**Kick-off: six-rotor net interceptor**

A firm that rents out airspace-security equipment, with its own licensed crews, needs a six-rotor drone that finds a small drone by radar, catches it in a net and carries it off. It works over airports, prisons and stadiums. The aircraft change site every few days, pass between crews and land on gravel and tarmac. We plan 100 a year.

What it must do:

- Fire two nets a flight. Each is 2.5 m square and must be open within 6 m.
- Tow a 5 kg catch, and on command let it go without its falling freely.
- Reach 100 km/h, and hover 15 minutes on one battery without a catch.
- Take off at under 25 kg, where the firm's licence ends.
- Measure at most 2.2 m over the blade tips, to lift off from a truck bed.
- Pack without tools into a van rack 900 mm wide, 800 mm long and 750 mm high.
- Survive landings at 3 g on the ends of its landing gear.
- Work in rain and from -10 to 55 °C.
- Be reloaded with both nets by one person, without tools, in five minutes.
- Let the crew cut the drives and the net launchers separately.

The firm supplies these units from its stock:

- radar: 80 x 206 x 38 mm, 0.7 kg, looking forward
- battery: 167 x 230 x 100 mm plus a handle, 5.5 kg, 44.4 V, 22 Ah
- launchers: sealed gas valves with a body 40 mm in diameter and 122 mm long, 15 bar, with screw-in cartridges

The airframe, without the firm's units, motors and electronics, may cost us 6,000 euros. Tooling may cost 60,000 euros in all. We are a machining and assembly shop with no composites room, and two fitters build the aircraft.

**Design reasoning**

**What sets the size**

Three loads matter: lifting the catch, firing a net and landing badly. I budget 18 kg at take-off, so 23 kg with a 5 kg catch, or 226 N. Six rotors at 68 N give 408 N, 1.8 times that.

Endurance picks the rotor. Four fifths of the battery is 0.8 x 44.4 x 22 = 780 Wh. With 22-inch blades I plan on 2,400 W in the hover, which gives 19 minutes. I also want the 15 minutes at 20 kg, in case the mass grows. Power rises with mass to the power 1.5, so that is 2,800 W and just under 17 minutes. Eighteen-inch blades would need 22/18 as much and fall to about 14 minutes. Twenty-six-inch blades would stretch the layout to some 2.28 m, beyond the truck bed. So 22 inches it is, at about 1.93 m over the tips.

The motor is a bought outrunner, rated at 1.3 N m and 2 N m at peak. Hovering with the catch takes 38 N a rotor at about 4,200 rpm. That is near 1.0 N m if the blades reach 65 % of ideal efficiency. Full thrust of 68 N takes about 1.9 N m, so it is for seconds only; the structure is sized for a peak of 77 N.

**Keeping the nets clear of the rotors**

A regular hexagon is the obvious layout. With the discs packed just clear of each other, its front pair would cover the net mouths and blow down on them. I spread the front pair to 865 mm apart and use three arm lengths, which leaves nose, radar and both mouths in open air. The price is a gap of only about 13 mm in plan between side and front discs.

A turret could aim the nets, but its gears would have to hold the recoil. Instead I fix two launchers under the nose, one on each side of the radar, and let the aircraft aim. That needs brisk yaw, so each motor is canted 4° about its arm. In the hover this adds 29 N x sin 4° x 0.69 m = 1.4 N m for a side rotor, on top of about 0.8 N m of reaction torque.

Each net is thrown by four 21 g weights from barrels splayed 16° both ways. Gas at 15 bar on a 12.4 mm bore gives 180 N, and 46 mm of travel gives 28 m/s. About 10 m/s of that points outward, so the corners reach a half diagonal of 1.77 m after some 4.4 m of flight, before drag. The upper weights pass more than 100 mm under the front discs.

**A frame for 91 N m**

The forward parts of four 180 N pushes add up to 670 N of recoil, 135 mm under the belly: 91 N m. One plate would bend. Two 2 mm aluminium plates, 50 mm apart, take it as push and pull of about 1,750 N. Ribs between them carry the launcher hangers, and boxes carry the legs and the radar. The hull between the plates holds the power electronics, and the battery hangs at the tail to balance radar and launchers.

**Arms that pack**

Plug-in arms would wear their connectors at every site. Arms swung back level would put a side motor 520 mm behind the middle, and with the radar's 383 mm in front that makes just over 900 mm, too long for the rack either way round. So the arms fold down beside the legs. The belly stands 513 mm up, and the longest arm just fits above the floor.

The fold pin lies 25 mm under the tube's axis, so thrust presses the joint shut. A 77 N peak makes 77 x 0.475 = 37 N m there. With the face pressing about 30 mm above the pin, that is 1.2 kN on a 6 mm pin in double shear, or 22 MPa. On the ground a sprung thumb latch carries the arm.

Carbon tubes would save about 240 g over the six arms, but we can't make them and the cost aim doesn't favour buying them. I use 7075 tube, 30 x 1 mm. At the socket's mouth it sees 77 N x 426 mm / 639 mm³ = 51 MPa. The antenna lead's holes, drilled in both side tubes to keep them alike, see about 43 MPa nominal and three times that at their edges, still far below yield. As a swing of 65 MPa about the mean, it is also well under 7075's fatigue strength of some 160 MPa.

**Blades**

Crews will break blades, so each hangs on its own shoulder screw and folds back. A blade weighs about 37 g with its centre 120 mm from the shaft, so at 6,000 rpm it pulls nearly 1,800 N. The eye has 80 mm² beside its bush: 23 MPa in glass-filled nylon. Its edge sees 50 MPa, half the moist plastic's strength; creep and fatigue at 55 °C must be settled by spinning blades hot.

**Towing and letting go**

A tether runs from each net through a tearing absorber to a ring on a 6 mm steel bolt. The absorber takes 200 N x 2 m = 400 J, and 5 kg at 12 m/s brings 360 J in a level jerk. A falling catch adds 98 J over those 2 m, so it may come at 11 m/s at most. The jaw is sized for 500 N. Both ends of the bolt's loaded part lie in the jaw, so the servo only slides it. At 0.7 N m on a 12 mm crank it has 58 N, against some 30 N of friction, in the jaw and at the ring, under a 5 kg tow. A small parachute waits in a tube beside each launcher. If its bridle ran to the ring, it would stay behind when a catch tears the absorber through, so the bridle is tied to the absorber's net end. That end can move 2 m by tearing, hangs 0.13 m below the ring, and the ring is 0.18 m from the tube's mouth: 2.31 m in all. So 2.4 m of bridle lie folded on the parachute, in some 14 mm of the tube's length, and run out through the hole in its cap, under the belly and clear of the rotors. Only then is the parachute drawn out, whether the ring or the absorber has let go.

**Where the tooling money goes**

At 100 aircraft a year I allow four form tools. Two are for the blades, 600 of each hand a year. One is for the battery bay, a large thin box that would take up costly room in a powder printer. The last is a simple forming tool for the ASA canopy. Walls, net heads, cradles and caps are printed in nylon powder, which needs no tools and lets me build in ducts, snaps and screw bosses. Hinge blocks, sockets and motor pods are milled with round-cornered pockets. Plates and hangers are cut by laser, and the hangers are folded.

**Cables, building and service**

Each arm's power pair and signal lead run inside the tube, over plastic liners at the fold, with slack behind the hinge. The drives have their own fuses. An enable switch at the tail opens the drive switch, and a separate plug breaks the launchers' supply.

The lower plate is built up first: blocks, boards and walls. Then the upper plate closes the frame, and hangers, radar, battery bay, arms and legs follow. The canopy comes off with four hand screws, the battery slides out behind a door with two, and each launcher snaps out of its rail. One thumb screw holds each net head.

**Check against the brief**

- Nets open within 6 m: 4.4 m, before drag and the net's own mass slow the weights; to be tested.
- Tow 5 kg: met on thrust, at 1.8 times the weight, or 1.6 if the aircraft comes out at 20.4 kg. A catch jerking at much over 12 m/s, or falling at over 11 m/s, tears the absorber through and is lost. Over a stadium that could kill, so the parachute's bridle is tied to the net's side of the absorber, with slack for the 2 m of tearing folded in the parachute's tube; a catch that tears loose then draws the parachute out too, which is to be tested.
- Soft drop: missed. With the bridle's slack the catch falls freely for about 2.5 m, and reaches 7 m/s, before the parachute is drawn out. The release must draw it sooner, or the firm must say if it allows that fall; this stays open. The rest is to be tested. The test must also show from what height a catch may be let go.
- 100 km/h: to be tested, and doubtful. With 0.2 m² of front and a drag coefficient of 1, drag is 93 N and the aircraft leans 28°. Air then meets the discs at 13 m/s, while the blades' pitch gives only 16 m/s near the root and 20 m/s at the tip, at 6,000 rpm. Standing still, each disc draws in 11 m/s and gives 77 N. At speed it adds only 2 m/s to the 13, and against a mean pitch of 19 m/s that leaves (19 - 15) / (19 - 11) of the thrust: 38 N, where 33 N is needed. The drag is a guess, so trial blades must prove the speed before their two tools are ordered. If they turn out to need more pitch, they need stronger motors too, as full thrust already takes 1.9 of the 2 N m.
- Hover 15 minutes: 19 by calculation at 18 kg, but 16 at 20.4 kg and barely 15 in air at 55 °C, with nothing over for a cold battery. So the airframe must lose mass before release; to be tested.
- Under 25 kg: met at the 18 kg budget. My estimate for the aluminium airframe with all its fittings is higher, about 20.4 kg, still inside, and hover time then falls to 16 minutes.
- 2.2 m over the tips: met, 1.93 m.
- Van rack: met, about 775 x 690 x 641 mm. The folds have no friction, so each arm must be lowered by hand. One that slips can crush fingers, and the fork has no room for a damper. So one hand must hold the motor pod before the other presses the latch, and a yellow label on the tube beside each latch says so. That doesn't remove the hazard: the fold still needs a brake or a second catch.
- 3 g landing: 265 N on one end of each skid gives 285 MPa in the skid at the tee and about 130 MPa in the leg, both under 7075's yield, also with the 13 % more that 20.4 kg would bring. But the skid's screw holes inside the tee can triple the stress and pass yield; they must move to the tube's side. The complete gear is to be tested. It has no dampers, and the tees clear the floor by 3 mm, too little for gravel: the skid caps must grow.
- Rain and temperature: to be tested. The canopy has no vents, and I estimate the supply board's hottest copper at 122 °C, close to its limit of 130 °C. It needs wider copper or a heat path to the lower plate.
- Reload in five minutes: no tools needed; time to be tested.
- Separate cut-offs: met, by the enable switch and the launchers' own plug.
- Cost: not costed, so neither the 6,000 nor the 60,000 euros is shown; parts and tools must be priced before release. Aluminium tube, printed nylon and only four form tools serve it.

design.py (build123d, millimetres) builds the pieces and their assembly, and ends with product, the parts list, where each made piece names the folder of its shop programs. Its other words: bodies: what moves as one, the first standing still; joins: how the copies of a body hold; joints: a tree, each at 0 in the pose drawn; stops: copies that meet at the end of a range; loops: pins that close a linkage; springs: their two ends; cables: drawn only; order: each copy with the way it comes from, and how far; show: about six seconds of the product at work; limbs: a latch, tab or flap that bends as part of its piece; yearly: how many are made in a year; spec: the ratings, loads, sizes and flows of such a product; drives: what moves each axis; tools: tool points with their payload; balances: it walks, flies, swims or balances. Part 1 of 4:

FILE: design.py
"""Six-rotor interceptor that catches small drones in a net. The nose points to -y."""

import math
from functools import cache

from build123d import *


PLATE_T = 2
BELLY = 513.5  # underside of the lower plate
FRAME_GAP = 50
FLOOR = BELLY + PLATE_T
CEILING = FLOOR + FRAME_GAP
DECK = CEILING + PLATE_T
NOSE = (106, -364)  # corners of the hull between the hinge blocks
FLANK = (198, -95)
TAIL = (96, 204)
HULL_BACK = 2  # the hull passes so far behind the face of each block
HULL_R = 10
WALL_T = 2.4
WALL_TUCK = 10  # the walls lean in toward the belly by this
WALL_KNEE = 535
RIM_STEP = 2
RIM_SCREW_IN, SOLE_SCREW_IN = 7, 17
RIM_SCREWS = [(0, 0.42), (1, 0.08), (1, 0.55), (3, 0.35), (4, 0.08), (4, 0.7), (6, 0.2), (6, 0.8), (8, 0.7), (9, 0.7)]  # hull edge, share of its length
SOLE_SCREWS = [(0, 0.62), (1, 0.2), (1, 0.8), (3, 0.85), (4, 0.25), (6, 0.2), (6, 0.8), (9, 0.3)]
SPACER_D, SPACER_THREAD = 8, 8
SPACERS = [(88, -128), (68, 150)]
DECK_WINDOWS = [[(104, -66), (164, -66), (158, -108), (104, -108)], [(106, 28), (168, 28), (148, 116), (84, 104), (84, 62)]]
DECK_OPENING = [(62, -294), (78, -218), (78, 38), (22, 38), (22, 142), (-38, 142), (-38, 38), (-78, 38), (-78, -218), (-62, -294)]  # boards, switch and fuse lift out through it
HATCH_W, HATCH_Y = 188, (-76, 48)  # the hatch bridges the opening between the side arms and carries the autopilot
HATCH_SPACER, HATCH_NUTS = (87, -35), [(87, y) for y in (-68, 2, 38)]
HATCH_WINDOWS = [(-72, -44), (-22, 22), (44, 72)]
HATCH_TOP = DECK + PLATE_T

# Arms: root of the +x arm, bearing, reach from the root to the rotor
ARM_Z = 552
DIHEDRAL = 4.5
CANT = 4
SIDE_ARM = ((209, -2), 0, 482)
REAR_ARM = ((152, 172), 57, 380)
FRONT_ARM = ((162, -205), -50, 422)
PROP_ANGLES = [99, -28, 24, 85, 152, 44]
TUBE_D, TUBE_WALL = 30, 1
TUBE_BORE = 30.1
TUBE_GAP = 0.5  # at each end, for the saw's error: the key screws alone place the tube
SLEEVE_R = 17.5
BLEND_R = 5.2
RIB_W = 14
PINCH_Z = -22
LUG_R = 4.5
SLIT = 3

# Arm fold and latch, in the arm's own x and z
HINGE = (7.5, -25)
FOLD = 90
SIDE_FOLD = 85.5  # with the legs fitted, the side pods come to rest on the tees
HINGE_PIN_D, HINGE_PIN_L, HINGE_PLAY = 6, 48, 0.04
CLIP_AT, CLIP_D, CLIP_GROOVE = 21.1, 5, 0.8
KNUCKLE_R, KNUCKLE_W, KNUCKLE_END = 7.5, 25.8, 19.5
HEEL = 8.5
BLOCK_W, BLOCK_DEPTH, FORK_GAP, FORK_R = 42, 31, 28, 6.5
BLOCK_SCREWS = [(x, y) for x in (-10, -25.5) for y in (-12.5, 12.5)]
BLOCK_DOWELS, DOWEL_D, DOWEL_L, DOWEL_BORE = [(-18, y) for y in (-12.5, 12.5)], 3, 8, 2.97  # they set the arm's bearing
DOWEL_HOLE, DOWEL_SLOT = 3.1, 3.8  # in the lower plate: a hole for one dowel, and for the other a slot that points at it
BLOCK_POCKET = (36, -29, 6.5, 24)  # width, floor, roof, depth
BLOCK_WINDOW, BLOCK_WINDOW_R = (22, -13, 6.5), 5.5
SOCKET_WAY, LINER_T = 22, 1.5  # the loom slides on plastic on both sides of the fold
TOOTH_T, TOOTH_W, TOOTH_TOP = 6, 12, 26.5
CATCH_Z, CATCH_OUT = 23, 0.3  # a set screw in the tooth is run out until the arm has no play
SOCKET_L, SOCKET_STOP, SOCKET_R, SOCKET_FLAT, SOCKET_TOP = 56, 4, 18.3, 18.1, 18.5
SOCKET_PINCH = (31, 51)
SOCKET_KEY = 31
EAR_W, EAR_GAP = 16, 8.4
LATCH_PIVOT, LATCH_PIN_BORE = (20, 23.5), 3.97
LATCH_T, LATCH_PAD_W, LATCH_LIFT, LATCH_TAIL = 8, 16, 16, 34
LATCH_SPRING_X, LATCH_SPRING_SEAT, LATCH_SPRING_L, LATCH_SPRING_FREE = 33, 16.5, 12.5, 15  # 11 N when shut: the pad moves at 5 N and unhooks at 10
LATCH_SPRING_D, LATCH_SPRING_WIRE = 5.6, 0.8
LABEL_X, LABEL_L, LABEL_T, LABEL_LOW = 60, 40, 0.25, 8  # on top of the tube, just outside the thumb pad

# Motor pod, from the point where the rotor's axis meets the tube's
POD_START, POD_STOP, POD_NECK, POD_CREST = -96, -60, -50, 20.5
POD_PINCH = (-80, -69)
POD_KEY = -90
DISH_R, DISH_LOW, DISH_TOP, DISH_ROUND, DISH_RIM, DISH_FLOOR = 41, 1, 12, 4, 3, 4
NECK_LOW = -6
CAP_LOW, CAP_WALL = -5, 1.4
CAP_SCREW_R, CAP_SCREW_ANGLES, CAP_THREAD = 35, (0, 120, 240), 6
WIRE_WAY, WIRE_WAY_R, WIRE_WAY_END, POD_LINER_T = (21, 11), 5, -36.4, 0.8  # lined; the controller's XT60 plug passes
CONTROLLER_SCREWS, CONTROLLER_EAR = [(-5, -26), (-5, 26)], 1.5
PHASE_SLOT_X = 25
LAMP_D, LAMP_SEAT = 28, -26
DRAIN_X, DRAIN_D = -43, 8  # the lamp's plug passes, and then a bush lines the hole

# Rotor
MOTOR_D, MOTOR_H, MOTOR_PCD, SEAT_PCD, SHAFT_D = 68, 34, 32, 22, 8
HUB_T, HUB_R, HUB_BLOCK, PIVOT_SEAT = 7.5, 15, (15, 9), 1.9
# A blade pulls 1800 N at 6000 rpm: 16 MPa under its bush, 23 MPa across the eye and 50 MPa at its edge, half of what the moist plastic bears
BLADE_PIVOT, BLADE_EYE_R, BLADE_T, BLADE_SHANK, BLADE_SHANK_T = 20, 12, 8, 13, 5
BLADE_BUSH_D = 14  # moulded in
PIVOT_D, WASHER_D, WASHER_T, HUB_PLATE_T = 5, 22, 1, 2
RING_BORE, RING_CORD, RING_GAP, RING_GROOVE = 14, 1.5, 0.1, (2, 1.1)  # an O-ring under the lower washer, squeezed by a fifth, presses the stack together
BLADE_SEAT = RING_GAP + WASHER_T
BLADE_STACK = BLADE_SEAT + BLADE_T + WASHER_T
BLADE_LAND = 0.9
BLADE_ROWS = [(48, 12, -37, 21, 4.4), (120, 12, -29, 12, 3.6), (190, 12, -21, 8.5, 2.8), (260, 12, -12, 6.5, 1.8)]  # span, leading edge, trailing edge, pitch, thickness

# Canopy
GASKET_T, GASKET_SINK, GASKET_W, CANOPY_IN, CANOPY_T, CANOPY_LEAN = 6, 1.6, 6, 13, 1.7, 22
CANOPY_R = 5
SILL = DECK + 2  # the facets rise from here
TRIM = DECK + GASKET_T - GASKET_SINK
POST_D, POST_L = 10, 20
TERRACE = DECK + POST_L + CANOPY_T
ROOF, HOOD = 608, 630
SPINE = ((-100, 624), (150, 613))
RING_SCREW, TAIL_SCREW = (131, -154), (62, 173)
PAD_FOOT = [(67, -38), (168, -36), (168, 48), (130, 110), (56, 110)]
PAD_SKIRT = [(76, -36), (159, -34), (159, 45), (125, 102), (66, 102)]
PAD_CROWN = [(88, -17), (136, -16), (137, 44), (119, 88), (76, 90)]
PAD_H, PAD_T = 19, 2
PAD_SCREWS = [(70.5, -28), (163.6, -28), (163.4, 40), (62, 92)]
GNSS = (108, 36)
BOW_W, BOW_Y, BOW_H = 120, (-124, -98), 11
BOW_SCREW = 42
STRIP_W, STRIP_T, STRIP_Y = 12, 3, (-84, 148)

SKID_X, SKID_Y, SKID_Z, SKID_D, SKID_L = 306, -38, 14, 18, 538
LEG_D, LEG_LEAN, LEG_FOOT, LEG_HEAD = 25, 15, 12, 16
LEG_SPAN = (BELLY - SKID_Z) / math.cos(math.radians(LEG_LEAN))
LEG_WALL, LEG_L = 1.5, LEG_SPAN - LEG_FOOT - LEG_HEAD
LEG_SOCKET_R, LEG_SOCKET_L, LEG_FLANGE = 15.5, 64, (-46, 18, 34)
BOX, BOX_TAB, LEG_BOX_X = (50, 30, 2), (10, 1.5), -19.5  # stands between the plates, so that both take the moment of a leg or the radar
BOX_SCREW = (20.5, 10.5)
LEG_SOCKET_SCREWS = [(LEG_BOX_X + s * BOX_SCREW[0], t * BOX_SCREW[1]) for s in (-1, 1) for t in (-1, 1)]
LEG_KEYS, KEY_HOLE, LEG_KEY_HOLE = (-40, 30), 3.1, 3.5  # screws through socket and tee keep the skid from turning
LEG_PINCH = (-21, -56)
TEE_L, TEE_H, TEE_R, TEE_SLEEVE_R, TEE_PINCH, TEE_SLIT_END = 76, 48, 15, 11, (-20, 41), 22
TEE_CREST_W, TEE_CREST_H, TEE_RAMP, TEE_KEY = 8, 15, (26, 11.5), 21.5
SKID_CAP_D, SKID_CAP_L, SKID_CAP_END = 2 * SKID_Z, 28, 4

# Radar and payload hangers
RADAR_W, RADAR_H, RADAR_T, RADAR_BACK, RADAR_Z = 80, 206, 38, -345, 409
RADOME, RADOME_Z = 63, 62
RADAR_SCREWS = [(x, z) for x in (-26, 26) for z in (-30, 70)]
SHEET_T, BEND_R = 2, 2
BRACKET_W, BRACKET_LOW, BRACKET_DEPTH, BRACKET_GAP = 88, 363, 46, 0.5
BRACKET_BAR, RADAR_BOX_Y = 12, 22.5  # two square bars tie the cheeks to both plates
BRACKET_BARS = [RADAR_BOX_Y + s * BOX_SCREW[1] for s in (-1, 1)]
HANGER_X, HANGER_Y, HANGER_L, HANGER_H, HANGER_TAB = 103, -238, 108, 96, 22
HANGER_STRIP, HANGER_STRIP_X = (16, HANGER_L - 2 * SHEET_T, 10), -12.5  # lies under the tab; both wings are screwed to its ends
HANGER_STRIP_Z = -SHEET_T - HANGER_STRIP[2] / 2
HANGER_STRIP_LEAD = 1  # leads the strip in between the wings
HANGER_PITCH = 36
HANGER_SCREWS = [(HANGER_STRIP_X, k * HANGER_PITCH) for k in (-1, 0, 1)]
HANGER_RIB, HANGER_RIB_HOLE = (8, 84), 24  # stands between the plates, so that both take the moment of the recoil
HANGER_WING, HANGER_WING_GAP = (39, 20), 1  # width of the front and rear flanges, above and below; their room under the belly
BAR_Z, BAR_W, BAR_SCREW_X, BAR_HOLE_X = 429, 14, 91, 55

# Launchers, from the rear end of the net head
LAUNCHER = (114, -272, 378)
LAUNCHER_D, LAUNCHER_L, MUZZLE_D, MUZZLE_L = 40, 122, 30, 18
NOZZLE_D, NOZZLE_L, NOZZLE_RING, NOZZLE_GROOVE = 16, 9, 13, -23.5
SEAL_CORD, SEAL_GROOVE, SEAL_PLAY = 2, 2.7, 0.4  # O-rings on the nozzle and the weights, squeezed by 15 %
HEAD_L, HEAD_WALL, HEAD_FLOOR, COVER_T = 99, 2, 2, 2
HEAD_ROWS = [(-HEAD_L, (53, 34), (60, -85), 45, -100, 55), (-58, (41, 33), (48, -73), 50, -86, 49), (-38, (29, 31), (40, -64), 44, -72, 40),
             (-MUZZLE_L, (15, 15), (15, -15), 21, -21, 21)]  # y, upper and lower corner, top, bottom, side
# A shot: gas at 15 bar drives four weights of 21 g over 46 mm. Each leaves at 28 m/s, 10 m/s of it outward, and so they
# open a net 2.5 m square within 5 m. The recoil is 670 N. The barrels end in the cover's four lobes
HEAD_LOBES, LOBE_R, SPLAY = [(53, 33), (60, -84)], 9, 16
BARREL_D, BARREL_L, BARREL_DEPTH, DUCT_D, DUCT_AT, PLENUM_Y = 16.5, 70, 56, 8, 63, -31
WEIGHT_D, WEIGHT_L, WEIGHT_NOSE, WEIGHT_RING, WEIGHT_GROOVE, WEIGHT_EYE = 12, 30, (7, 7), 9, 4.5, (26.5, 2.5)  # nose: diameter, length; eye: place, diameter
NET_FRONT, NET_REAR, NET_L = [(30, -88), (46, -68), (45, 18), (32, 34)], [(26, -75), (40, -45), (40, -10), (20, 39)], 47
LIP_L, LIP_PLAY, LIP_TAPER = 5, 0.3, 2.5  # leads the cover into the mouth
HOOKS, HOOK_W, HOOK_T, HOOK_L, HOOK_BITE = [(48.2, -5), (50.2, -48)], 8, 1.4, 16, 1  # 2.2 N each; the cover pulls off at about 16 N
FIN_T, FIN_TOP = 5, 33  # stands in a slot of the cradle and keeps the head upright
HEAD_BOSS, TETHER_NOTCH = 23, (5, 6)
RAIL_W, RAIL_Y, RAIL_Z = 22, (-42, 86), (52.3, 83)
TONGUE_Y, TONGUE_Z, TONGUE_W, TONGUE_NECK = (-34, 76), (57, 63), 16, 9
TONGUE_LUG, TONGUE_TAPER, RAIL_FLARE = 8, (6, 2, 1), (4, 1.7)  # length, then what is taken off or opened sideways and up
LEAF_T, LEAF_W, LEAF_CATCH, LEAF_ROOM = 4, 12, 2, 3.5  # the tab frees the catch at 12 N
RAIL_BOLTS = [(-4, 76), (72, 76)]
CRADLE_PINCH = [(15, -28), (101, -28)]
CRADLE_Y, CRADLE_D, SPINE_W = (4, 112), LAUNCHER_D + 7, 12
CHEEK, HOOD_ROWS = [(5, 42), (24, 5), (21.5, 5), (5, 37.5)], [(CRADLE_Y[1], CRADLE_D / 2), (LAUNCHER_L, 22.4), (170, 15)]  # x, z; y, radius
GUARD_AT, GUARD, GUARD_X = (74, 4), 44, (8, 34)  # y, z; width at the root; root and face
LEAD_Y = 70  # the launcher's lead leaves its top here
HEAD_SCREW_Y = -9

# Drogues and tether releases
DROGUE, DROGUE_SLOPE, DROGUE_D, DROGUE_L = (172, -180, 491), 46, 50, 120
DROGUE_BAND = (30, 48)
TETHER_CLIP, CLIP_SIZE, CLIP_FLAT, CLIP_FOOT = 98, 10, 24.6, 1.3
ABSORBER, ABSORBER_D, ABSORBER_L = (70, -142), 15, 60  # it tears at 200 N over 2 m, which takes up 5 kg at 12 m/s, and then parts
DROGUE_SCREWS = [(130, -150), (130, -130)]
RELEASE = (74, -88)
CRANK_R, CRANK_START, RELEASE_TURN, LINK_L, LINK_T = 12, 52.5, 75, 26, 5.8
BOLT_Y, BOLT_Z, BOLT_D, BOLT_L, BOLT_TAIL, BOLT_FLAT = 10.5, -15.1, 6, 41, 5, 1.5
JAW = (41, 57, 63, 70)  # guide from, guide to, cheek from, cheek to
JAW_SCREWS = [(x, BOLT_Y + s * 13) for x in (48, 66) for s in (-1, 1)]  # on both sides of the ring
SERVO_SCREWS = [(x, y) for x in (-34.85, 14.65) for y in (-5, 5)]  # ears of a standard servo, 49.5 x 10
HORN_FACE = 16.6

# Battery bay
BAY_Y, BAY_W, BAY_L, BAY_H, BAY_WALL, BAY_FLOOR = 25, 177, 239, 107, 2, 3
BAY_FLANGE, BAY_LIP, BAY_BAND = (102, 3), 3, 12
BATTERY_STRIP, BATTERY_STRIP_AT = (12, 160, 3), (36, 6)
BAY_PANELS = [(12, 92), (104, 184), (196, 226)]
BAY_SCREWS = [(x, y) for x in (-95, 95) for y in (22, 95, 145)]
BATTERY, HANDLE, HANDLE_Z = (167, 230, 100), (90, 30, 10), -53  # 3 mm is free on each side, for the pack's tolerance and swelling
DOOR_SCREW = (95, -53)
DOOR_PAD, DOOR_PAD_X, DOOR_PAD_T = (28, 84), 66, 10  # squeezed to 7 against the battery

# Electrics, all but the antennas and the camera
VOLTS, ARM_AMPS = 44.4, 27  # a 12-cell battery; one drive at full power
BOARD_T, STANDOFF_L = 1.6, 10
BOARD_Z = BELLY + STANDOFF_L
POWER_Y, POWER_SIZE, POWER_HOLES = -20, (120, 100), [(x, y) for x in (-52, 52) for y in (-45, 45)]
POWER_SOCKET_X, POWER_SOCKET_PITCH = 44, 30
STUD_X, STUD_ROWS, STUD_H, STUD_L = 11, (12, 26, 40), 5, 10  # three M5 terminals of 85 A share each pole under a copper bar
STUD_PIN_PITCH, STUD_PIN_D, STUD_PIN_HOLE = 4.43, 1.6, 1.85
BUS_W, BUS_T, BUS_HOLE, LUG_T, LUG_L = 12, 2, 5.3, 2, 24
BUS_Z = BOARD_Z + BOARD_T + STUD_H
POWER_PIN_Y, POWER_PIN_D = 3.6, 2.5  # XT60
SUPPLY_Y, SUPPLY_SIZE, SUPPLY_HOLES = -157, (150, 102), [(x, y) for x in (-70, 70) for y in (-46, 46)]
SWITCH_Y, FUSE_Y, FUSE_PITCH, FUSE_HOLES = 59, 109, 30, [(-8, -7), (8, 7)]  # in line with the plus terminals, and as high
COMPUTER_Y, COMPUTER, COMPUTER_SCREWS = -226, (96, 56, 103), [(x, y) for x in (-40, 40) for y in (-20, 20)]
PILOT_Y, PILOT_FEET, DAMPER_H = -10, [(x, y) for x in (-32, 32) for y in (-30, 30)], 12
RADIO_AT, RADIO, RADIO_SCREWS = (53, 100), (52, 76, 22), [(x, y) for x in (-20, 20) for y in (-32, 32)]
PANEL_Z, ENABLE_X, SAFETY_X = 549, -52, 52
CAMERA = (-73, 544)
COLLAR_X, COLLAR_W, ROD_L = 186, 18, 136
ROD_HOLE = 3.8  # the antenna's MMCX plug passes
STUB = (-150, 55)
GLANDS, GLAND_D = [(95, -162), (-95, -162), (18, -282), (-18, -282)], 16  # launchers, radar; an RJ45 plug passes the hole, and the gland closes round the lead
BUS_PLUGS = [(24, 0), (24, 30), (-24, 30), (-24, 0), (-24, -30), (24, -30), (0, -44)]  # on the power board: arms 1 to 6, then the autopilot
PRECHARGE_PLUG = (-36, -45)
SUPPLY_PLUGS = {"input 1": (-16, 45), "input 2": (-56, 45), "control": (8, 45), "safety": (36, 45), "feed 1": (-68, -4), "feed 2": (-68, 22), "radar": (24, -44), "computer": (42, -44), "radio": (69, -34),
                "lamp 1": (69, -22), "lamp 2": (69, -12), "servo 1": (69, 1), "servo 2": (50, 3), "launcher 1": (68, 33), "launcher 2": (68, 19)}
PLUG_TOP = BOARD_Z + BOARD_T + 7

CLEAR = {3: 3.4, 4: 4.5}  # clearance holes
PITCH = {3: 0.5, 4: 0.7}
CLINCH_HOLE = {3: 4.2, 4: 5.4}
DRAFT = math.tan(math.radians(0.6))  # of moulded walls
PILOT_HOLE = 2.3  # for 2.9 tapping screws
X, Y, Z = Vector(1, 0, 0), Vector(0, 1, 0), Vector(0, 0, 1)
CUT = Mode.SUBTRACT
SIDES = (1, -1)
SIDE_VIEW = Plane.XZ  # x and z; its normal is -y
END_VIEW = Plane.YZ


# ---------------------------------------------------------------- drawing aids

def turned(point, angle):
    c, s = math.cos(math.radians(angle)), math.sin(math.radians(angle))
    return (point[0] * c - point[1] * s, point[0] * s + point[1] * c)


def shifted(point, by):
    return (point[0] + by[0], point[1] + by[1], *point[2:])


def raised(spots, z):
    return [(*p, z) for p in spots]


def both(points):
    """The points and their mirror images across x = 0."""
    return [(s * p[0], *p[1:]) for s in SIDES for p in points]


def closed(half):
    """A whole outline from its +x half."""
    return [*half, *((-p[0], *p[1:]) for p in reversed(half))]


def inset(points, by):
    """An anticlockwise polygon, each side moved inward."""
    corners = []
    for a, b, c in zip([points[-1], *points], points, [*points[1:], points[0]]):
        m, n = (Z.cross(Vector(*q) - Vector(*p)).normalized() for p, q in ((a, b), (b, c)))
        corner = Vector(*b) + (m + n) * (by / (1 + m.dot(n)))
        corners.append((corner.X, corner.Y))
    return corners


def outline(points, plane=Plane.XY, radius=0):
    """A sketch through corners (x, y) or (x, y, radius)."""
    area = sum(a[0] * b[1] - a[1] * b[0] for a, b in zip(points, [*points[1:], points[0]]))
    with BuildSketch(plane) as sketch:
        Polygon(*[p[:2] for p in (points if area > 0 else points[::-1])], align=None)
        for p in points:
            if r := p[2] if len(p) > 2 else radius:
                fillet(sketch.vertices().sort_by_distance((p[0], p[1], 0))[0], r)
    return sketch.sketch


def oblong(u0, u1, v0, v1, plane=Plane.XY, radius=0):
    return outline([(u0, v0), (u1, v0), (u1, v1), (u0, v1)], plane, radius)


def slab(x0, x1, y0, y1, z0, z1, mode=Mode.ADD, radius=0):
    extrude(oblong(x0, x1, y0, y1, Plane.XY.offset(z0), radius), z1 - z0, mode=mode)


def rod(at, along, d, length, mode=Mode.ADD):
    """A cylinder from a point, or one from each of a list of points."""
    with Locations(*[Plane(p, z_dir=along) for p in (at if isinstance(at, list) else [at])]):
        Cylinder(d / 2, length, align=(Align.CENTER, Align.CENTER, Align.MIN), mode=mode)


def hole(at, along, d, depth):
    rod(at, along, d, depth, CUT)


def tapped(at, along, d, depth):
    """A blind thread, with its core hole three pitches deeper."""
    hole(at, along, d, depth)
    hole(at, along, d - PITCH[d], depth + 3 * PITCH[d])


def countersink(at, along, d, mouth):
    with Locations(Plane(at, z_dir=along)):
        Cone(mouth / 2, d / 2, (mouth - d) / 2, align=(Align.CENTER, Align.CENTER, Align.MIN), mode=CUT)


def spun(points, mode=Mode.ADD):
    """Revolves corners (r, z) about z."""
    revolve(outline(points, SIDE_VIEW), Axis.Z, mode=mode)


def ring(d, bore, z0, z1, mode=Mode.ADD):
    spun([(bore / 2, z0), (d / 2, z0), (d / 2, z1), (bore / 2, z1)], mode)


def circle_of(d, count, start=0):
    return [turned((d / 2, 0), start + 360 * k / count) for k in range(count)]


def toward(at, along, x_dir=None):
    """The place of a piece whose z axis points along."""
    return Plane(at, x_dir=x_dir, z_dir=along).location


# ---------------------------------------------------------------- layout

# Arms 1 to 6, anticlockwise from +x: root, bearing, reach, and the rotor's sense (1 is anticlockwise)
ARMS = [((s * root[0], root[1]), bearing if s > 0 else 180 - bearing, reach, (-1) ** k)
        for k, (s, (root, bearing, reach)) in enumerate([(1, SIDE_ARM), (1, REAR_ARM), (-1, REAR_ARM), (-1, SIDE_ARM), (-1, FRONT_ARM), (1, FRONT_ARM)])]
ROOTS = [Pos(*root, ARM_Z) * Rot(0, 0, bearing) for root, bearing, _, _ in ARMS]
BOOMS = [root * Rot(0, -DIHEDRAL, 0) for root in ROOTS]
PODS = [boom * Pos(reach, 0, 0) * Rot(sense * CANT, 0, 0) for boom, (_, _, reach, sense) in zip(BOOMS, ARMS)]
MOTORS = [pod * Pos(0, 0, DISH_TOP) for pod in PODS]
BELLS = [motor * Rot(0, 0, angle - arm[1]) for motor, arm, angle in zip(MOTORS, ARMS, PROP_ANGLES)]
HUBS = [bell * Pos(0, 0, MOTOR_H) for bell in BELLS]
PIVOTS = [hub * Rot(0, 0, a) * Pos(BLADE_PIVOT, 0, HUB_T) for hub in HUBS for a in (0, 180)]
FOLD_AXIS = turned(HINGE, DIHEDRAL)  # in the level x and z of the block
BLOCK_CORNER = (BLADE_PIVOT - HUB_BLOCK[0] / 2, HUB_BLOCK[1] / 2)  # from a blade's pivot; the blade's flank meets it
BLADE_SWING = round(180 - math.degrees(math.atan2(*BLOCK_CORNER[::-1]) + math.asin(BLADE_EYE_R / math.hypot(*BLOCK_CORNER))), 1)
FEET = [Pos(s * SKID_X, SKID_Y, SKID_Z) * Rot(0, 0, 90 - 90 * s) * Rot(0, -LEG_LEAN, 0) for s in SIDES]
HIPS = [foot * Pos(0, 0, LEG_SPAN) * Rot(0, LEG_LEAN, 0) for foot in FEET]
BOXES = [*(hip * Pos(LEG_BOX_X, 0, PLATE_T) for hip in HIPS), Pos(0, RADAR_BACK + RADAR_BOX_Y, FLOOR)]
HANGERS = [Pos(s * HANGER_X, HANGER_Y, BELLY) * Rot(0, 0, 90 - 90 * s) for s in SIDES]
LAUNCHERS = [Pos(*p) for p in both([LAUNCHER])]
DROGUES = [Pos(*p) * Rot(-90 - DROGUE_SLOPE, 0, 0) for p in both([DROGUE])]
RELEASES = [Pos(s * RELEASE[0], RELEASE[1], BELLY) * Rot(0, 0, 90 + 90 * s) for s in SIDES]
CRANK_PIN = turned((CRANK_R, 0), CRANK_START)
LINK_ANGLE = math.degrees(math.asin((BOLT_Y - CRANK_PIN[1]) / LINK_L))
BOLT_PIN = shifted(turned((LINK_L, 0), LINK_ANGLE), CRANK_PIN)
BAY = Pos(0, BAY_Y, BELLY)


def spot(place, x=0, y=0, z=0):
    return tuple((place * Pos(x, y, z)).position)


def way(place, x, y, z):
    return tuple(Vector(spot(place, x, y, z)) - place.position)


def block_corners(k):
    return [spot(ROOTS[k], -HULL_BACK, y)[:2] for y in (-BLOCK_W / 2, BLOCK_W / 2)]


HULL = closed([NOSE, *block_corners(5), FLANK, *block_corners(0), *block_corners(1), TAIL])


def along_hull(spots, by):
    """Points on the sides of the hull, so far inside it. Side 0 runs from the middle of the nose."""
    corners = inset(HULL, by)[:len(HULL) // 2]
    path = [Vector(0, corners[0][1]), *(Vector(*p) for p in corners), Vector(0, corners[-1][1])]
    return both([tuple(path[k] + (path[k + 1] - path[k]) * share)[:2] for k, share in spots])


def hull_outline(by, z):
    rounded = (NOSE[0], FLANK[0], TAIL[0])
    return outline([(*p, HULL_R * (abs(h[0]) in rounded)) for p, h in zip(inset(HULL, by), HULL)], Plane.XY.offset(z))


RIM_SPOTS = along_hull(RIM_SCREWS, RIM_SCREW_IN)
SOLE_SPOTS = along_hull(SOLE_SCREWS, SOLE_SCREW_IN)
BLOCK_SPOTS = [spot(root, *p)[:2] for root in ROOTS for p in BLOCK_SCREWS]
DOWEL_SPOTS = [spot(root, *p)[:2] for root in ROOTS for p in BLOCK_DOWELS]
HIP_SPOTS = [spot(hip, *p)[:2] for hip in HIPS for p in LEG_SOCKET_SCREWS]
HANGER_SPOTS = [spot(hanger, *p)[:2] for hanger in HANGERS for p in HANGER_SCREWS]
BRACKET_SPOTS = both([(BOX_SCREW[0], RADAR_BACK + y) for y in BRACKET_BARS])
BELLY_SPOTS = BLOCK_SPOTS + both(SPACERS) + both([HATCH_SPACER])
DECK_SPOTS = BLOCK_SPOTS + both(SPACERS) + HANGER_SPOTS
HATCH_SPOTS = both([HATCH_SPACER, *HATCH_NUTS])
BAY_SPOTS = [spot(BAY, *p)[:2] for p in BAY_SCREWS]
JAW_SPOTS = [spot(release, *p)[:2] for release in RELEASES for p in JAW_SCREWS]
SERVO_SPOTS = [spot(release, *p)[:2] for release in RELEASES for p in SERVO_SCREWS]
M4_NUT_SPOTS = BAY_SPOTS + JAW_SPOTS + both(DROGUE_SCREWS)
STANDOFF_SPOTS = [shifted(p, (0, POWER_Y)) for p in POWER_HOLES] + [shifted(p, (0, SUPPLY_Y)) for p in SUPPLY_HOLES]
FUSE_SPOTS = [shifted(p, (-STUD_X, y)) for y in (FUSE_Y, SWITCH_Y) for p in FUSE_HOLES]
STUD_SPOTS = [(s * STUD_X, POWER_Y + y) for s in (-1, 1) for y in STUD_ROWS]  # plus, then minus
STUD_PINS = [(i * STUD_PIN_PITCH, j * STUD_PIN_PITCH) for i in (-1, 0, 1) for j in (-1, 0, 1)]
POST_YS = [y + s * FUSE_PITCH / 2 for y in (SWITCH_Y, FUSE_Y) for s in (-1, 1)]  # the studs of switch and fuse
MINUS_BAR = [POWER_Y + y for y in STUD_ROWS]
PLUS_BAR, LINK_BAR = [*MINUS_BAR, POST_YS[0]], POST_YS[1:3]
COMPUTER_SPOTS = [shifted(p, (0, COMPUTER_Y)) for p in COMPUTER_SCREWS]
PILOT_SPOTS = [shifted(p, (0, PILOT_Y)) for p in PILOT_FEET]
RADIO_SPOTS = [shifted(p, RADIO_AT) for p in RADIO_SCREWS]
POST_SPOTS = both([RING_SCREW]) + both([TAIL_SCREW])
POWER_SOCKETS = [Pos(s * POWER_SOCKET_X, POWER_Y + row * POWER_SOCKET_PITCH, BOARD_Z + BOARD_T) * Rot(0, 0, 90 - 90 * s)
                 for s, row in ((1, 0), (1, 1), (-1, 1), (-1, 0), (-1, -1), (1, -1))]


# ---------------------------------------------------------------- centre frame

def make_lower_plate():
    with BuildPart() as plate:
        with BuildSketch():
            add(hull_outline(WALL_TUCK, 0))
            for root, bearing, _, _ in ARMS:  # a tab under each hinge block
                with Locations(Pos(*root) * Rot(0, 0, bearing)):
                    Rectangle(BLOCK_DEPTH, BLOCK_W, align=(Align.MAX, Align.CENTER))
            for d, spots in ((CLEAR[4], BELLY_SPOTS + HIP_SPOTS + HANGER_SPOTS + BRACKET_SPOTS + FUSE_SPOTS + COMPUTER_SPOTS), (CLEAR[3], SOLE_SPOTS), (6.5, [STUB]),
                             (CLINCH_HOLE[4], M4_NUT_SPOTS), (CLINCH_HOLE[3], SERVO_SPOTS + STANDOFF_SPOTS), (GLAND_D + 0.4, GLANDS), (DOWEL_HOLE, DOWEL_SPOTS)):
                with Locations(*spots):
                    Circle(d / 2, mode=CUT)
            for root, bearing, _, _ in ARMS:  # the rear dowel of each block stands in a slot
                with Locations(Pos(*root) * Rot(0, 0, bearing) * Pos(*BLOCK_DOWELS[1 if root[0] > 0 else 0])):
                    SlotOverall(DOWEL_SLOT, DOWEL_HOLE, rotation=90, mode=CUT)
            with Locations(*[spot(release, -10.1)[:2] for release in RELEASES]):
                RectangleRounded(41, 20.6, 1, mode=CUT)  # the servos stand up into the frame
            with Locations((0, COMPUTER_Y)):
                RectangleRounded(72, 24, 5, mode=CUT)  # the computer's plugs
            with Locations(*[spot(box, s * (BOX[0] - BOX[2]) / 2)[:2] for box in BOXES for s in SIDES]):
                Rectangle(BOX[2] + 0.2, BOX_TAB[0] + 0.2, mode=CUT)
        extrude(amount=PLATE_T)
    return plate.part


def make_upper_plate():
    with BuildPart() as plate:
        with BuildSketch():
            add(hull_outline(RIM_STEP, 0))
            for root, bearing, _, _ in ARMS:  # the blocks' teeth stand up through notches
                with Locations(Pos(*root) * Rot(0, 0, bearing)):
                    RectangleRounded(22, TOOTH_W + 0.8, 1, mode=CUT)
            for window in (DECK_OPENING, *DECK_WINDOWS, *([(-x, y) for x, y in w] for w in DECK_WINDOWS)):
                add(outline(window, radius=12), mode=CUT)
            for d, spots in ((CLEAR[4], DECK_SPOTS + HIP_SPOTS + BRACKET_SPOTS + POST_SPOTS + both([HATCH_SPACER])), (CLEAR[3], RIM_SPOTS + RADIO_SPOTS), (CLINCH_HOLE[4], both(HATCH_NUTS))):
                with Locations(*spots):
                    Circle(d / 2, mode=CUT)
        extrude(amount=PLATE_T)
    return plate.part


def make_hatch():
    with BuildPart() as hatch:
        slab(-HATCH_W / 2, HATCH_W / 2, *HATCH_Y, 0, PLATE_T, radius=6)
        hole(raised(HATCH_SPOTS, 0), Z, CLEAR[4], PLATE_T)
        hole(raised(PILOT_SPOTS, 0), Z, CLINCH_HOLE[3], PLATE_T)
        for x0, x1 in HATCH_WINDOWS:
            slab(x0, x1, HATCH_Y[0] + 22, HATCH_Y[1] - 22, 0, PLATE_T, CUT, 8)
    return hatch.part


def make_frame_box():
    """A tab under each end wall stands in a slot of the lower plate."""
    length, width, wall = BOX
    tab_w, tab_h = BOX_TAB
    with BuildPart() as box:
        with BuildSketch(level(-tab_h)):
            Rectangle(length, width)
            Rectangle(length - 2 * wall, width - 2 * wall, mode=CUT)
        extrude(amount=FRAME_GAP + tab_h)
        for s in SIDES:
            slab(-length, length, s * tab_w / 2, s * width, -tab_h, 0, CUT)
    return box.part


@cache
def wall_ring():
    """The black wall all round, a channel open to the inside, parted at the hinge blocks and at the nose."""
    with BuildPart() as walls:
        loft([hull_outline(by, z) for by, z in ((WALL_TUCK, FLOOR), (0, WALL_KNEE), (0, CEILING - RIM_STEP), (RIM_STEP, CEILING))], ruled=True)
        loft([hull_outline(by + WALL_T, z) for by, z in ((WALL_TUCK - 1, FLOOR + WALL_T), (0, WALL_KNEE), (0, CEILING - 3))], ruled=True, mode=CUT)
        extrude(hull_outline(SOLE_SCREW_IN + 5, FLOOR), 6, mode=CUT)
        extrude(hull_outline(RIM_SCREW_IN + 5, CEILING), -6, mode=CUT)
        for bosses, along in ((raised(RIM_SPOTS, CEILING), -Z), (raised(SOLE_SPOTS, FLOOR), Z)):
            rod(bosses, along, 7.6, 11)
            hole(bosses, along, PILOT_HOLE, 9.5)
        with Locations(*ROOTS):
            Box(2 * BLOCK_DEPTH + 8, BLOCK_W + 0.6, 2 * FRAME_GAP, mode=CUT)
        slab(-0.15, 0.15, NOSE[1] - 5, 0, BELLY, DECK, CUT)
    return walls.part


def wall_near(x, y):
    return min(wall_ring().solids(), key=lambda s: (s.center() - Vector(x, y, WALL_KNEE)).length)


def make_nose_wall_left():
    with BuildPart() as wall:
        add(wall_near(*NOSE))
    return wall.part


def make_nose_wall_right():
    with BuildPart() as wall:
        add(wall_near(-NOSE[0], NOSE[1]))
        hole((CAMERA[0], NOSE[1] - 1, CAMERA[1]), Y, 12.4, 6)
    return wall.part


def make_flank_wall(side):
    with BuildPart() as wall:
        add(wall_near(side * FLANK[0], FLANK[1]))
    return wall.part


def make_hip_wall(side):
    with BuildPart() as wall:
        add(wall_near(side * FLANK[0], -FLANK[1]))
    return wall.part


def make_tail_wall():
    with BuildPart() as wall:
        add(wall_near(0, TAIL[1]))
        extrude(oblong(-20.2, 20.2, PANEL_Z - 7.2, PANEL_Z + 7.2, SIDE_VIEW.offset(-TAIL[1] - 1), 2), 5, mode=CUT)  # battery socket
        for x in (-26, 26):
            rod((x, TAIL[1] - 1, PANEL_Z), -Y, 7.6, 9)
            hole((x, TAIL[1], PANEL_Z), -Y, PILOT_HOLE, 8.5)
        hole((ENABLE_X, TAIL[1], PANEL_Z), -Y, 12.4, 4)
        hole((SAFETY_X, TAIL[1], PANEL_Z), -Y, 12.4, 4)
    return wall.part


def make_spacer():
    with BuildPart() as spacer:
        rod((0, 0, 0), Z, SPACER_D, FRAME_GAP)
        chamfer(spacer.edges().filter_by(GeomType.CIRCLE), 0.3)
        tapped((0, 0, 0), Z, 4, SPACER_THREAD)
        tapped((0, 0, FRAME_GAP), -Z, 4, SPACER_THREAD)
    return spacer.part


def make_canopy_post():
    with BuildPart() as post:
        rod((0, 0, 0), Z, POST_D, POST_L)
        chamfer(post.edges().filter_by(GeomType.CIRCLE), 0.3)
        hole((0, 0, 0), Z, 4, POST_L)
    return post.part


# ---------------------------------------------------------------- canopy

def facet(a, b, c):
    """The plane through three points, facing up."""
    normal = (Vector(b) - Vector(a)).cross(Vector(c) - Vector(a))
    return Plane(a, z_dir=normal if normal.Z > 0 else -normal)


def slope(front, rear):
    """A facet across the aircraft through two points (y, z)."""
    return facet((0, *front), (0, *rear), (1, *rear))


def skirt(a, b):
    """The leaning facet over one side of the canopy's foot."""
    inward = Z.cross(Vector(*b) - Vector(*a)).normalized()
    return facet((*a, SILL), (*b, SILL), Vector(*a, SILL + 1) + inward * math.tan(math.radians(CANOPY_LEAN)))


def level(z):
    return Plane.XY.offset(z)


def canopy_facets():
    """The canopy is a set of faceted bodies that run into each other; each is given by the facets of its +x half."""
    foot = inset(HULL, CANOPY_IN)
    sides = [skirt(a, b) for a, b in zip(foot[1:9], foot[2:10])]
    nose_y = foot[0][1]
    bonnet, brow = slope((-340, 588), (-222, 613)), slope((-222, 613), (BOW_Y[0], HOOD))
    terrace = [*sides[:2], sides[2].offset(-1), level(TERRACE), slope((-262, SILL), (-250, TERRACE)), slope((-64, TERRACE), (-60, SILL))]
    tail = [sides[4].offset(-1), *sides[5:], level(TERRACE), slope((100, SILL), (104, TERRACE))]
    roof = [sides[1].offset(-1), *sides[2:5], sides[5].offset(-1), level(ROOF), facet((172, 0, ROOF), (172, 1, ROOF), (182, 0, 599)),
            slope((-112, 597), (-42, ROOF)), slope((-124, TERRACE), (-112, 597)), slope((146, ROOF), (163, TERRACE))]
    spine = [slope(*SPINE), facet((30, *SPINE[0]), (30, *SPINE[1]), (46, SPINE[0][0], ROOF)), slope(SPINE[1], (168, TERRACE)), slope((-130, SILL), (-112, HOOD))]
    shoulder = (108, -250, 591)
    nose = [slope((nose_y, SILL), (-340, 588)), skirt(foot[0], foot[1]), bonnet, facet((93, nose_y, SILL + 1), (46, -340, 588), shoulder), facet((58, -298, 595), shoulder, (70, -222, 600)),
            facet((113, -168, 597), shoulder, (70, -222, 600)), facet((113, -165, 596), (113, -230, 596), (138, -230, SILL)), slope((-164, 597), (-150, SILL))]
    bulge = [bonnet, brow, facet((57, -222, 613), (53, -298, 597), (69, -222, 598)), facet((58, -222, 613), (48, -130, 628), (70, -222, 598)),
             slope((-316, SILL), (-312, 590)), slope((-130, HOOD), (-120, SILL))]
    cowl = [brow.offset(-0.8), level(HOOD), facet((50, BOW_Y[0], HOOD), (58, -222, 612), (113, -168, 597)), facet((58, -214, 614), (113, -168, 597), (72, -236, 597)),
            facet((58, BOW_Y[1], HOOD), (110, -150, 600), (66, -88, 596)), facet((115, -165, 596), (115, -180, 596), (124, -180, SILL)), slope((BOW_Y[1] + 2, HOOD), (-86, ROOF)), slope((-250, SILL), (-218, 614))]
    rib = [slope((-310, 594), (-228, 614.5)), brow.offset(0.5), facet((22, -228, 614), (20, -300, 597), (27, -228, 609)), slope((-312, SILL), (-308, 596)), slope((-200, 612), (-196, SILL))]
    return terrace, tail, roof, spine, nose, bulge, cowl, rib


@cache
def canopy_body(wall):
    """The canopy as a solid, or the room inside it. Each body is cut small and grown back, which rounds its edges."""
    with BuildPart() as body:
        for facets in canopy_facets():
            with BuildPart():
                slab(-220, 220, -380, 220, SILL - 20, 650)
                for plane in facets:
                    for s in SIDES:
                        o, n = plane.offset(-CANOPY_R).origin, plane.z_dir
                        split(bisect_by=Plane((s * o.X, o.Y, o.Z), z_dir=(s * n.X, n.Y, n.Z)), keep=Keep.BOTTOM)
                offset(amount=CANOPY_R - wall, kind=Kind.ARC)
        split(bisect_by=level(SILL - 4 if wall else TRIM))
    return body.part


def canopy_holes():
    """Places, height and size of the holes that are drilled after forming."""
    bow_y = sum(BOW_Y) / 2
    return [(POST_SPOTS, TERRACE, CLEAR[4]), (both(PAD_SCREWS), ROOF, CLEAR[3]), (both([GNSS]), ROOF, 8), (both([(BOW_SCREW, bow_y)]), HOOD, CLEAR[3])]


def make_canopy():
    with BuildPart() as canopy:
        add(canopy_body(0))
        add(canopy_body(CANOPY_T), mode=CUT)
        for spots, z, d in canopy_holes():
            hole(raised(spots, z + 1), -Z, d, 4)
    return canopy.part


def make_canopy_gasket():
    with BuildPart() as gasket:  # the canopy's edge squeezes it by a good quarter
        extrude(outline(inset(HULL, CANOPY_IN)), GASKET_T)
        extrude(outline([(*p, 20 * (h[1] == NOSE[1])) for p, h in zip(inset(HULL, CANOPY_IN + GASKET_W), HULL)]), GASKET_T, mode=CUT)
    return gasket.part


def make_antenna_pad(side):
    with BuildPart() as pad:
        extrude(outline(PAD_FOOT, radius=4), PAD_T)
        loft([outline(PAD_SKIRT, level(PAD_T), 6), outline(PAD_CROWN, level(PAD_H), 6)], ruled=True)
        loft([outline(inset(PAD_SKIRT, 1.5), level(0), 6), outline(inset(PAD_CROWN, 1), level(PAD_H - 1.6), 6)], ruled=True, mode=CUT)
        hole(raised(PAD_SCREWS, 0), Z, CLEAR[3], PAD_T)
        if side < 0:
            mirror(about=Plane.YZ, mode=Mode.REPLACE)
    return pad.part


def make_hood_bow():
    """The dark bow on the hood, with a rain strip down each shoulder."""
    front, rear = BOW_Y
    with BuildPart() as bow:
        slab(-BOW_W / 2, BOW_W / 2, front, rear, HOOD - 6, HOOD + BOW_H, radius=7)
        fillet(bow.edges().group_by(Axis.Z)[-1], 5)
        for s in SIDES:
            loft([oblong(y, y + 8, z - 8, z + 2.5, END_VIEW.offset(s * x), 1) for x, y, z in ((52, front + 1, HOOD - 0.5), (98, -146, 606))])
        add(canopy_body(0), mode=CUT)
        slab(-BOW_SCREW + 5, BOW_SCREW - 5, front + 3, rear - 3, HOOD - 1, HOOD + BOW_H - 3, CUT, 3)  # hollow underneath
        for x in (-BOW_SCREW, BOW_SCREW):
            hole((x, (front + rear) / 2, HOOD), Z, PILOT_HOLE, 9)
    return bow.part


def make_spine_strip():
    with BuildPart() as strip:
        slab(-STRIP_W / 2, STRIP_W / 2, 0, STRIP_Y[1] - STRIP_Y[0], 0, STRIP_T, radius=2)
    return strip.part


# ---------------------------------------------------------------- arm fold

def catch_bore():
    """Mouth and direction of the catch screw's thread in the block."""
    (x, z), (dx, dz) = turned((0, CATCH_Z), DIHEDRAL), turned((-1, 0), DIHEDRAL)
    return (x, 0, z), (dx, 0, dz)


def block_window(x, inward=0):
    width, low, high = BLOCK_WINDOW
    return oblong(inward - width / 2, width / 2 - inward, low + inward, high - inward, END_VIEW.offset(x), BLOCK_WINDOW_R - inward)


def make_hinge_block():
    low, high = FLOOR - ARM_Z, CEILING - ARM_Z
    lean = -math.tan(math.radians(DIHEDRAL))  # the face is square to the arm
    hx, hz = FOLD_AXIS
    pocket_w, pocket_low, pocket_high, pocket_depth = BLOCK_POCKET
    with BuildPart() as block:
        extrude(outline([(-BLOCK_DEPTH, low), (lean * low, low), (hx + FORK_R, hz - FORK_R, 6), (hx + FORK_R, hz + FORK_R, 6), (lean * (hz + FORK_R), hz + FORK_R, 3),
                         (lean * high, high), (-BLOCK_DEPTH, high)], SIDE_VIEW), BLOCK_W / 2, both=True)
        back = turned((-TOOTH_T, 0), DIHEDRAL)
        extrude(outline([(-14, high - 1), (lean * (high - 1), high - 1), (*turned((0, TOOTH_TOP), DIHEDRAL), 2.5), (*turned((-TOOTH_T, TOOTH_TOP), DIHEDRAL), 1.5),
                         (back[0] + lean * (high - back[1]), high, 3), (-14, high)], SIDE_VIEW), TOOTH_W / 2, both=True)
        slab(hx - HEEL, 20, -FORK_GAP / 2, FORK_GAP / 2, low, 0, CUT)  # the fork; its floor ends the fold
        extrude(oblong(-pocket_w / 2, pocket_w / 2, pocket_low, pocket_high, END_VIEW.offset(-BLOCK_DEPTH), 4.5), pocket_depth, mode=CUT)
        extrude(block_window(-10), 14, mode=CUT)
        hole((hx, -BLOCK_W / 2, hz), Y, HINGE_PIN_D, BLOCK_W)
        hole(*catch_bore(), 3, TOOTH_T)
        hole(raised(BLOCK_SCREWS, low), Z, 4, 10)
        hole(raised(BLOCK_SCREWS, high), -Z, 4, 10)
        hole(raised(BLOCK_DOWELS, low), Z, DOWEL_BORE, 10)
    return block.part


def make_block_liner():
    """Lines the block's window, and ends just behind its face; the collar rests on the pocket's floor."""
    floor = BLOCK_POCKET[3] - BLOCK_DEPTH
    width, low, _ = BLOCK_WINDOW
    with BuildPart() as liner:
        extrude(block_window(floor - LINER_T, 0.1), 12)
        extrude(oblong(-width / 2 - 2, width / 2 + 2, low - 2, 0, END_VIEW.offset(floor), 3), -LINER_T)
        split(bisect_by=Plane(Rot(0, -DIHEDRAL, 0) * Pos(-0.2, 0, 0) * Rot(0, 90, 0)), keep=Keep.BOTTOM)
        extrude(block_window(floor - LINER_T, LINER_T), 12, mode=CUT)
        ends = liner.faces().sort_by(Axis.X)
        fillet([*ends[0].inner_wires()[0].edges(), *ends[-1].inner_wires()[0].edges()], 0.9)
    return liner.part


def make_socket_liner():
    """Along z from the socket's face; its collar lies inside the tube."""
    r, bore = SOCKET_WAY / 2 - 0.1, SOCKET_WAY / 2 - LINER_T
    with BuildPart() as liner:
        spun([(bore, 0.2, 0.9), (r, 0.2), (r, SOCKET_STOP), (r + 2, SOCKET_STOP), (r + 2, SOCKET_STOP + LINER_T), (bore, SOCKET_STOP + LINER_T, 1.2)])
    return liner.part


def sleeve_end(x, radius, ribs):
    """A tube clamp seen from its end: the sleeve and its ribs (width, from z = 0 to z), blended."""
    with BuildSketch(END_VIEW.offset(x)) as end:
        Circle(radius)
        for width, z in ribs:
            with Locations((0, z / 2)):
                Rectangle(width, abs(z))
        fillet([v for v in end.vertices() if abs(math.hypot(v.X, v.Y) - radius) < 0.01 and abs(v.Y) > 1], BLEND_R)
    return end.sketch

def socket_side():
    """The arm socket seen from the side: knuckle with its heel, two pinch lugs, and the latch's ears."""
    px, pz = LATCH_PIVOT
    hx, hz = HINGE
    heel = [shifted(turned((a, -HEEL), -DIHEDRAL), HINGE) for a in (3, 11)]
    low = PINCH_Z - LUG_R
    lugs = [p for x in SOCKET_PINCH for p in ((x - LUG_R, -SLEEVE_R, 3.2), (x - LUG_R, low, 4), (x + LUG_R, low, 4), (x + LUG_R, -SLEEVE_R, 3.2))]
    return outline([(0, SOCKET_TOP), (0, hz - KNUCKLE_R, KNUCKLE_R), (hx + 0.5, hz - KNUCKLE_R), *heel, (KNUCKLE_END, hz - 6), (KNUCKLE_END, -SLEEVE_R, 3.2), *lugs[:6],
                    (SOCKET_L, low, 4), (SOCKET_L, SOCKET_TOP), (px + 7, SOCKET_TOP, 3.2), (px + 4, pz + 4.5, 4), (px - 4, pz + 4.5, 4), (px - 7, SOCKET_TOP, 3.2)], SIDE_VIEW)


def pinch_hole(x, z):
    """Clear on the -y side of the slit, tapped M3 on the other."""
    hole((x, -RIB_W / 2, z), Y, 3, RIB_W)
    hole((x, -RIB_W / 2, z), Y, CLEAR[3], RIB_W / 2)


def slit(x0, x1):
    with BuildSketch(level(PINCH_Z - LUG_R)) as sketch:
        with Locations(((x0 + x1) / 2, 0)):
            SlotOverall(x1 - x0, SLIT)
    return sketch.sketch


def make_arm_socket():
    px, pz = LATCH_PIVOT
    with BuildPart() as socket:
        extrude(sleeve_end(0, SOCKET_R, [(KNUCKLE_W, -36), (EAR_W, pz + 4.5)]), KNUCKLE_END)
        extrude(sleeve_end(KNUCKLE_END, SOCKET_R, [(RIB_W, PINCH_Z - LUG_R), (EAR_W, pz + 4.5)]), SOCKET_L - KNUCKLE_END)
        extrude(socket_side(), SOCKET_FLAT, both=True, mode=Mode.INTERSECT)
        hole((SOCKET_STOP, 0, 0), X, TUBE_BORE, SOCKET_L)
        countersink((SOCKET_L, 0, 0), -X, TUBE_BORE - 0.2, TUBE_BORE + 1)
        hole((0, 0, 0), X, SOCKET_WAY, SOCKET_STOP)
        hole((HINGE[0], -20, HINGE[1]), Y, 8, 40)  # H7, for the bushes
        hole((px, -20, pz), Y, LATCH_PIN_BORE, 40)
        hole((SOCKET_KEY, -20, 0), Y, 3, 40)
        slab(0, px + 10, -EAR_GAP / 2, EAR_GAP / 2, SOCKET_TOP, 30, CUT)
        hole((LATCH_SPRING_X, 0, LATCH_SPRING_SEAT), Z, 6, 3)
        for x in SOCKET_PINCH:
            pinch_hole(x, PINCH_Z)
        extrude(slit(KNUCKLE_END + 2, SOCKET_L + 3), 12.5, mode=CUT)
    return socket.part


def make_latch():
    """A sprung hook, about its pivot. Its heel rests on the socket when shut, its tail when pressed."""
    seat = SOCKET_TOP - LATCH_PIVOT[1]
    catch = -LATCH_PIVOT[0] - TOOTH_T - CATCH_OUT - 0.02
    tip = turned((LATCH_TAIL, seat), LATCH_LIFT)
    with BuildPart() as latch:
        extrude(outline([(-11.5, seat), (-7, seat), (2.5, seat + 0.8, 3), (8, 1, 4), (18, 1), tip, (tip[0], tip[1] + 2.6, 1), (22, 7, 20), (-1, 7.2, 10), (-13, 11, 12), (-28, 11, 8),
                         (-33.5, 3.5, 3), (catch - 1.8, -3), (catch, -3, 0.6), (catch, 5.5, 2.2), (-16, 5.5, 4)], SIDE_VIEW), LATCH_PAD_W / 2, both=True)
        for s in SIDES:  # only the thumb pad keeps the full width
            slab(-40, 20, s * LATCH_T / 2, s * LATCH_PAD_W, -10, 15, CUT)
        hole((0, -10, 0), Y, 4.05, 20)
        hole((LATCH_SPRING_X - LATCH_PIVOT[0], 0, LATCH_SPRING_SEAT + LATCH_SPRING_L - LATCH_PIVOT[1]), -Z, 6, 6)
    return latch.part


def make_latch_spring():
    with BuildPart() as spring:
        ring(LATCH_SPRING_D, LATCH_SPRING_D - 2 * LATCH_SPRING_WIRE, 0, LATCH_SPRING_L)
    return spring.part


def make_latch_label():
    """Tells the crew to hold the motor pod before they press the latch."""
    with BuildPart() as label:
        rod((0, 0, 0), X, TUBE_D + 2 * LABEL_T, LABEL_L)
        hole((0, 0, 0), X, TUBE_D, LABEL_L)
        split(bisect_by=level(LABEL_LOW))
    return label.part


def make_hinge_pin():
    """Ground all along, with a groove for a DIN 6799 clip 5 at each end."""
    with BuildPart() as pin:
        rod((0, 0, -HINGE_PIN_L / 2), Z, HINGE_PIN_D - HINGE_PLAY, HINGE_PIN_L)
        chamfer(pin.edges().filter_by(GeomType.CIRCLE), 0.5)
        for z in (CLIP_AT, -CLIP_AT - CLIP_GROOVE):
            ring(HINGE_PIN_D + 1, CLIP_D, z, z + CLIP_GROOVE, CUT)
    return pin.part


# ---------------------------------------------------------------- arms and rotors

def tube_length(reach):
    return reach + POD_STOP - SOCKET_STOP - 2 * TUBE_GAP


def tube_holes(reach):
    """Place along the tube, angle from the top, and size. The tube is turned over for the other cant."""
    keys = [(SOCKET_KEY, 90), (SOCKET_KEY, -90), (reach + POD_KEY, CANT), (reach + POD_KEY, 180 - CANT)]
    lead = [(COLLAR_X, 0), (COLLAR_X, 180)] if reach == SIDE_ARM[2] else []  # the antenna's lead
    return [(x - SOCKET_STOP - TUBE_GAP, a, d) for spots, d in ((keys, KEY_HOLE), (lead, ROD_HOLE)) for x, a in spots]


def make_arm_tube(reach):
    with BuildPart() as tube:
        rod((0, 0, 0), X, TUBE_D, tube_length(reach))
        hole((0, 0, 0), X, TUBE_D - 2 * TUBE_WALL, tube_length(reach))
        for x, angle, d in tube_holes(reach):
            hole((x, 0, 0), (0, *turned((0, 1), angle)), d, TUBE_D)
    return tube.part


def pod_side():
    neck_top, low = DISH_TOP - DISH_ROUND, PINCH_Z - LUG_R
    return outline([(POD_START, POD_CREST), (-84, POD_CREST), (-80, SLEEVE_R, BLEND_R), (-58, SLEEVE_R, 3), (POD_NECK, neck_top, BLEND_R), (-30, neck_top), (-30, NECK_LOW), (POD_NECK, NECK_LOW, BLEND_R),
                    (-64, low, 3), (-85, low), (-85, -SLEEVE_R), (POD_START, -SLEEVE_R)], SIDE_VIEW)


def pod_recess():
    """The controller's room under the motor, with three bosses for the cap."""
    with BuildSketch() as recess:
        Circle(DISH_R - DISH_RIM)
        with Locations(*[turned((CAP_SCREW_R + 1, 0), a) for a in CAP_SCREW_ANGLES]):
            Circle(4.5, mode=CUT)
        fillet([v for v in recess.vertices() if abs(math.hypot(v.X, v.Y) - DISH_R + DISH_RIM) < 0.01 and abs(v.Y) > 1], 4.2)
    return recess.sketch


def wire_way(inward):
    width, height = WIRE_WAY[0] / 2 - inward, WIRE_WAY[1] / 2 - inward
    return oblong(-width, width, DISH_LOW - height, DISH_LOW + height, END_VIEW.offset(POD_STOP), WIRE_WAY_R - inward)


def make_motor_pod():
    roof = DISH_TOP - DISH_FLOOR
    with BuildPart() as pod:
        extrude(sleeve_end(POD_START, SLEEVE_R, [(RIB_W, PINCH_Z - LUG_R), (10, POD_CREST)]), POD_NECK - POD_START)
        slab(POD_NECK, -30, -SLEEVE_R, SLEEVE_R, -20, 20)
        extrude(pod_side(), 20, both=True, mode=Mode.INTERSECT)
        with BuildSketch(level(DISH_LOW)) as plan:
            Circle(DISH_R)
            add(oblong(POD_NECK, 0, -SLEEVE_R, SLEEVE_R))
            fillet([v for v in plan.vertices() if POD_NECK + 1 < v.X < 0], BLEND_R)
        extrude(amount=DISH_TOP - DISH_ROUND - DISH_LOW)
        spun([(0, DISH_LOW), (DISH_R, DISH_LOW), (DISH_R, DISH_TOP, DISH_ROUND), (0, DISH_TOP)])
        extrude(pod_recess(), roof, both=True, mode=CUT)
        hole((POD_STOP, 0, 0), -X, TUBE_BORE, 40)
        countersink((POD_START, 0, 0), X, TUBE_BORE - 0.2, TUBE_BORE + 1)
        extrude(wire_way(0), WIRE_WAY_END - POD_STOP, mode=CUT)
        hole((DRAIN_X, 0, DISH_LOW), -Z, DRAIN_D, 10)  # drain, and the way of the lamp's lead
        hole((POD_KEY, 0, 0), Z, 3, POD_CREST)
        hole(raised(CONTROLLER_SCREWS, roof), Z, 3, DISH_FLOOR)
        hole((0, 0, roof), Z, 14, DISH_FLOOR)  # under the motor's shaft
        slab(PHASE_SLOT_X - 3.5, PHASE_SLOT_X + 3.5, -8, 8, roof, DISH_TOP, CUT, 3.4)
        for p in circle_of(MOTOR_PCD, 4, 45):
            hole((*p, roof), Z, CLEAR[4], DISH_FLOOR)
            countersink((*p, roof), Z, CLEAR[4], 8.96)
        for a in CAP_SCREW_ANGLES:
            tapped((*turned((CAP_SCREW_R, 0), a), DISH_LOW), Z, 3, CAP_THREAD)
        for x in POD_PINCH:
            pinch_hole(x, PINCH_Z)
        extrude(slit(POD_START - 3, POD_STOP - 2), 12.5, mode=CUT)
    return pod.part


def make_pod_liner():
    """Lines the pod's wire way; its collar lies inside the tube."""
    with BuildPart() as liner:
        extrude(wire_way(0.1), DISH_RIM - DISH_R - POD_STOP)
        extrude(wire_way(-1), -LINER_T)
        extrude(wire_way(0.1 + POD_LINER_T), -POD_STOP, both=True, mode=CUT)
        fillet(liner.faces().sort_by(Axis.X)[0].inner_wires()[0].edges(), 1)
        hole((DRAIN_X, 0, DISH_LOW), -Z, DRAIN_D + 0.4, 10)
    return liner.part
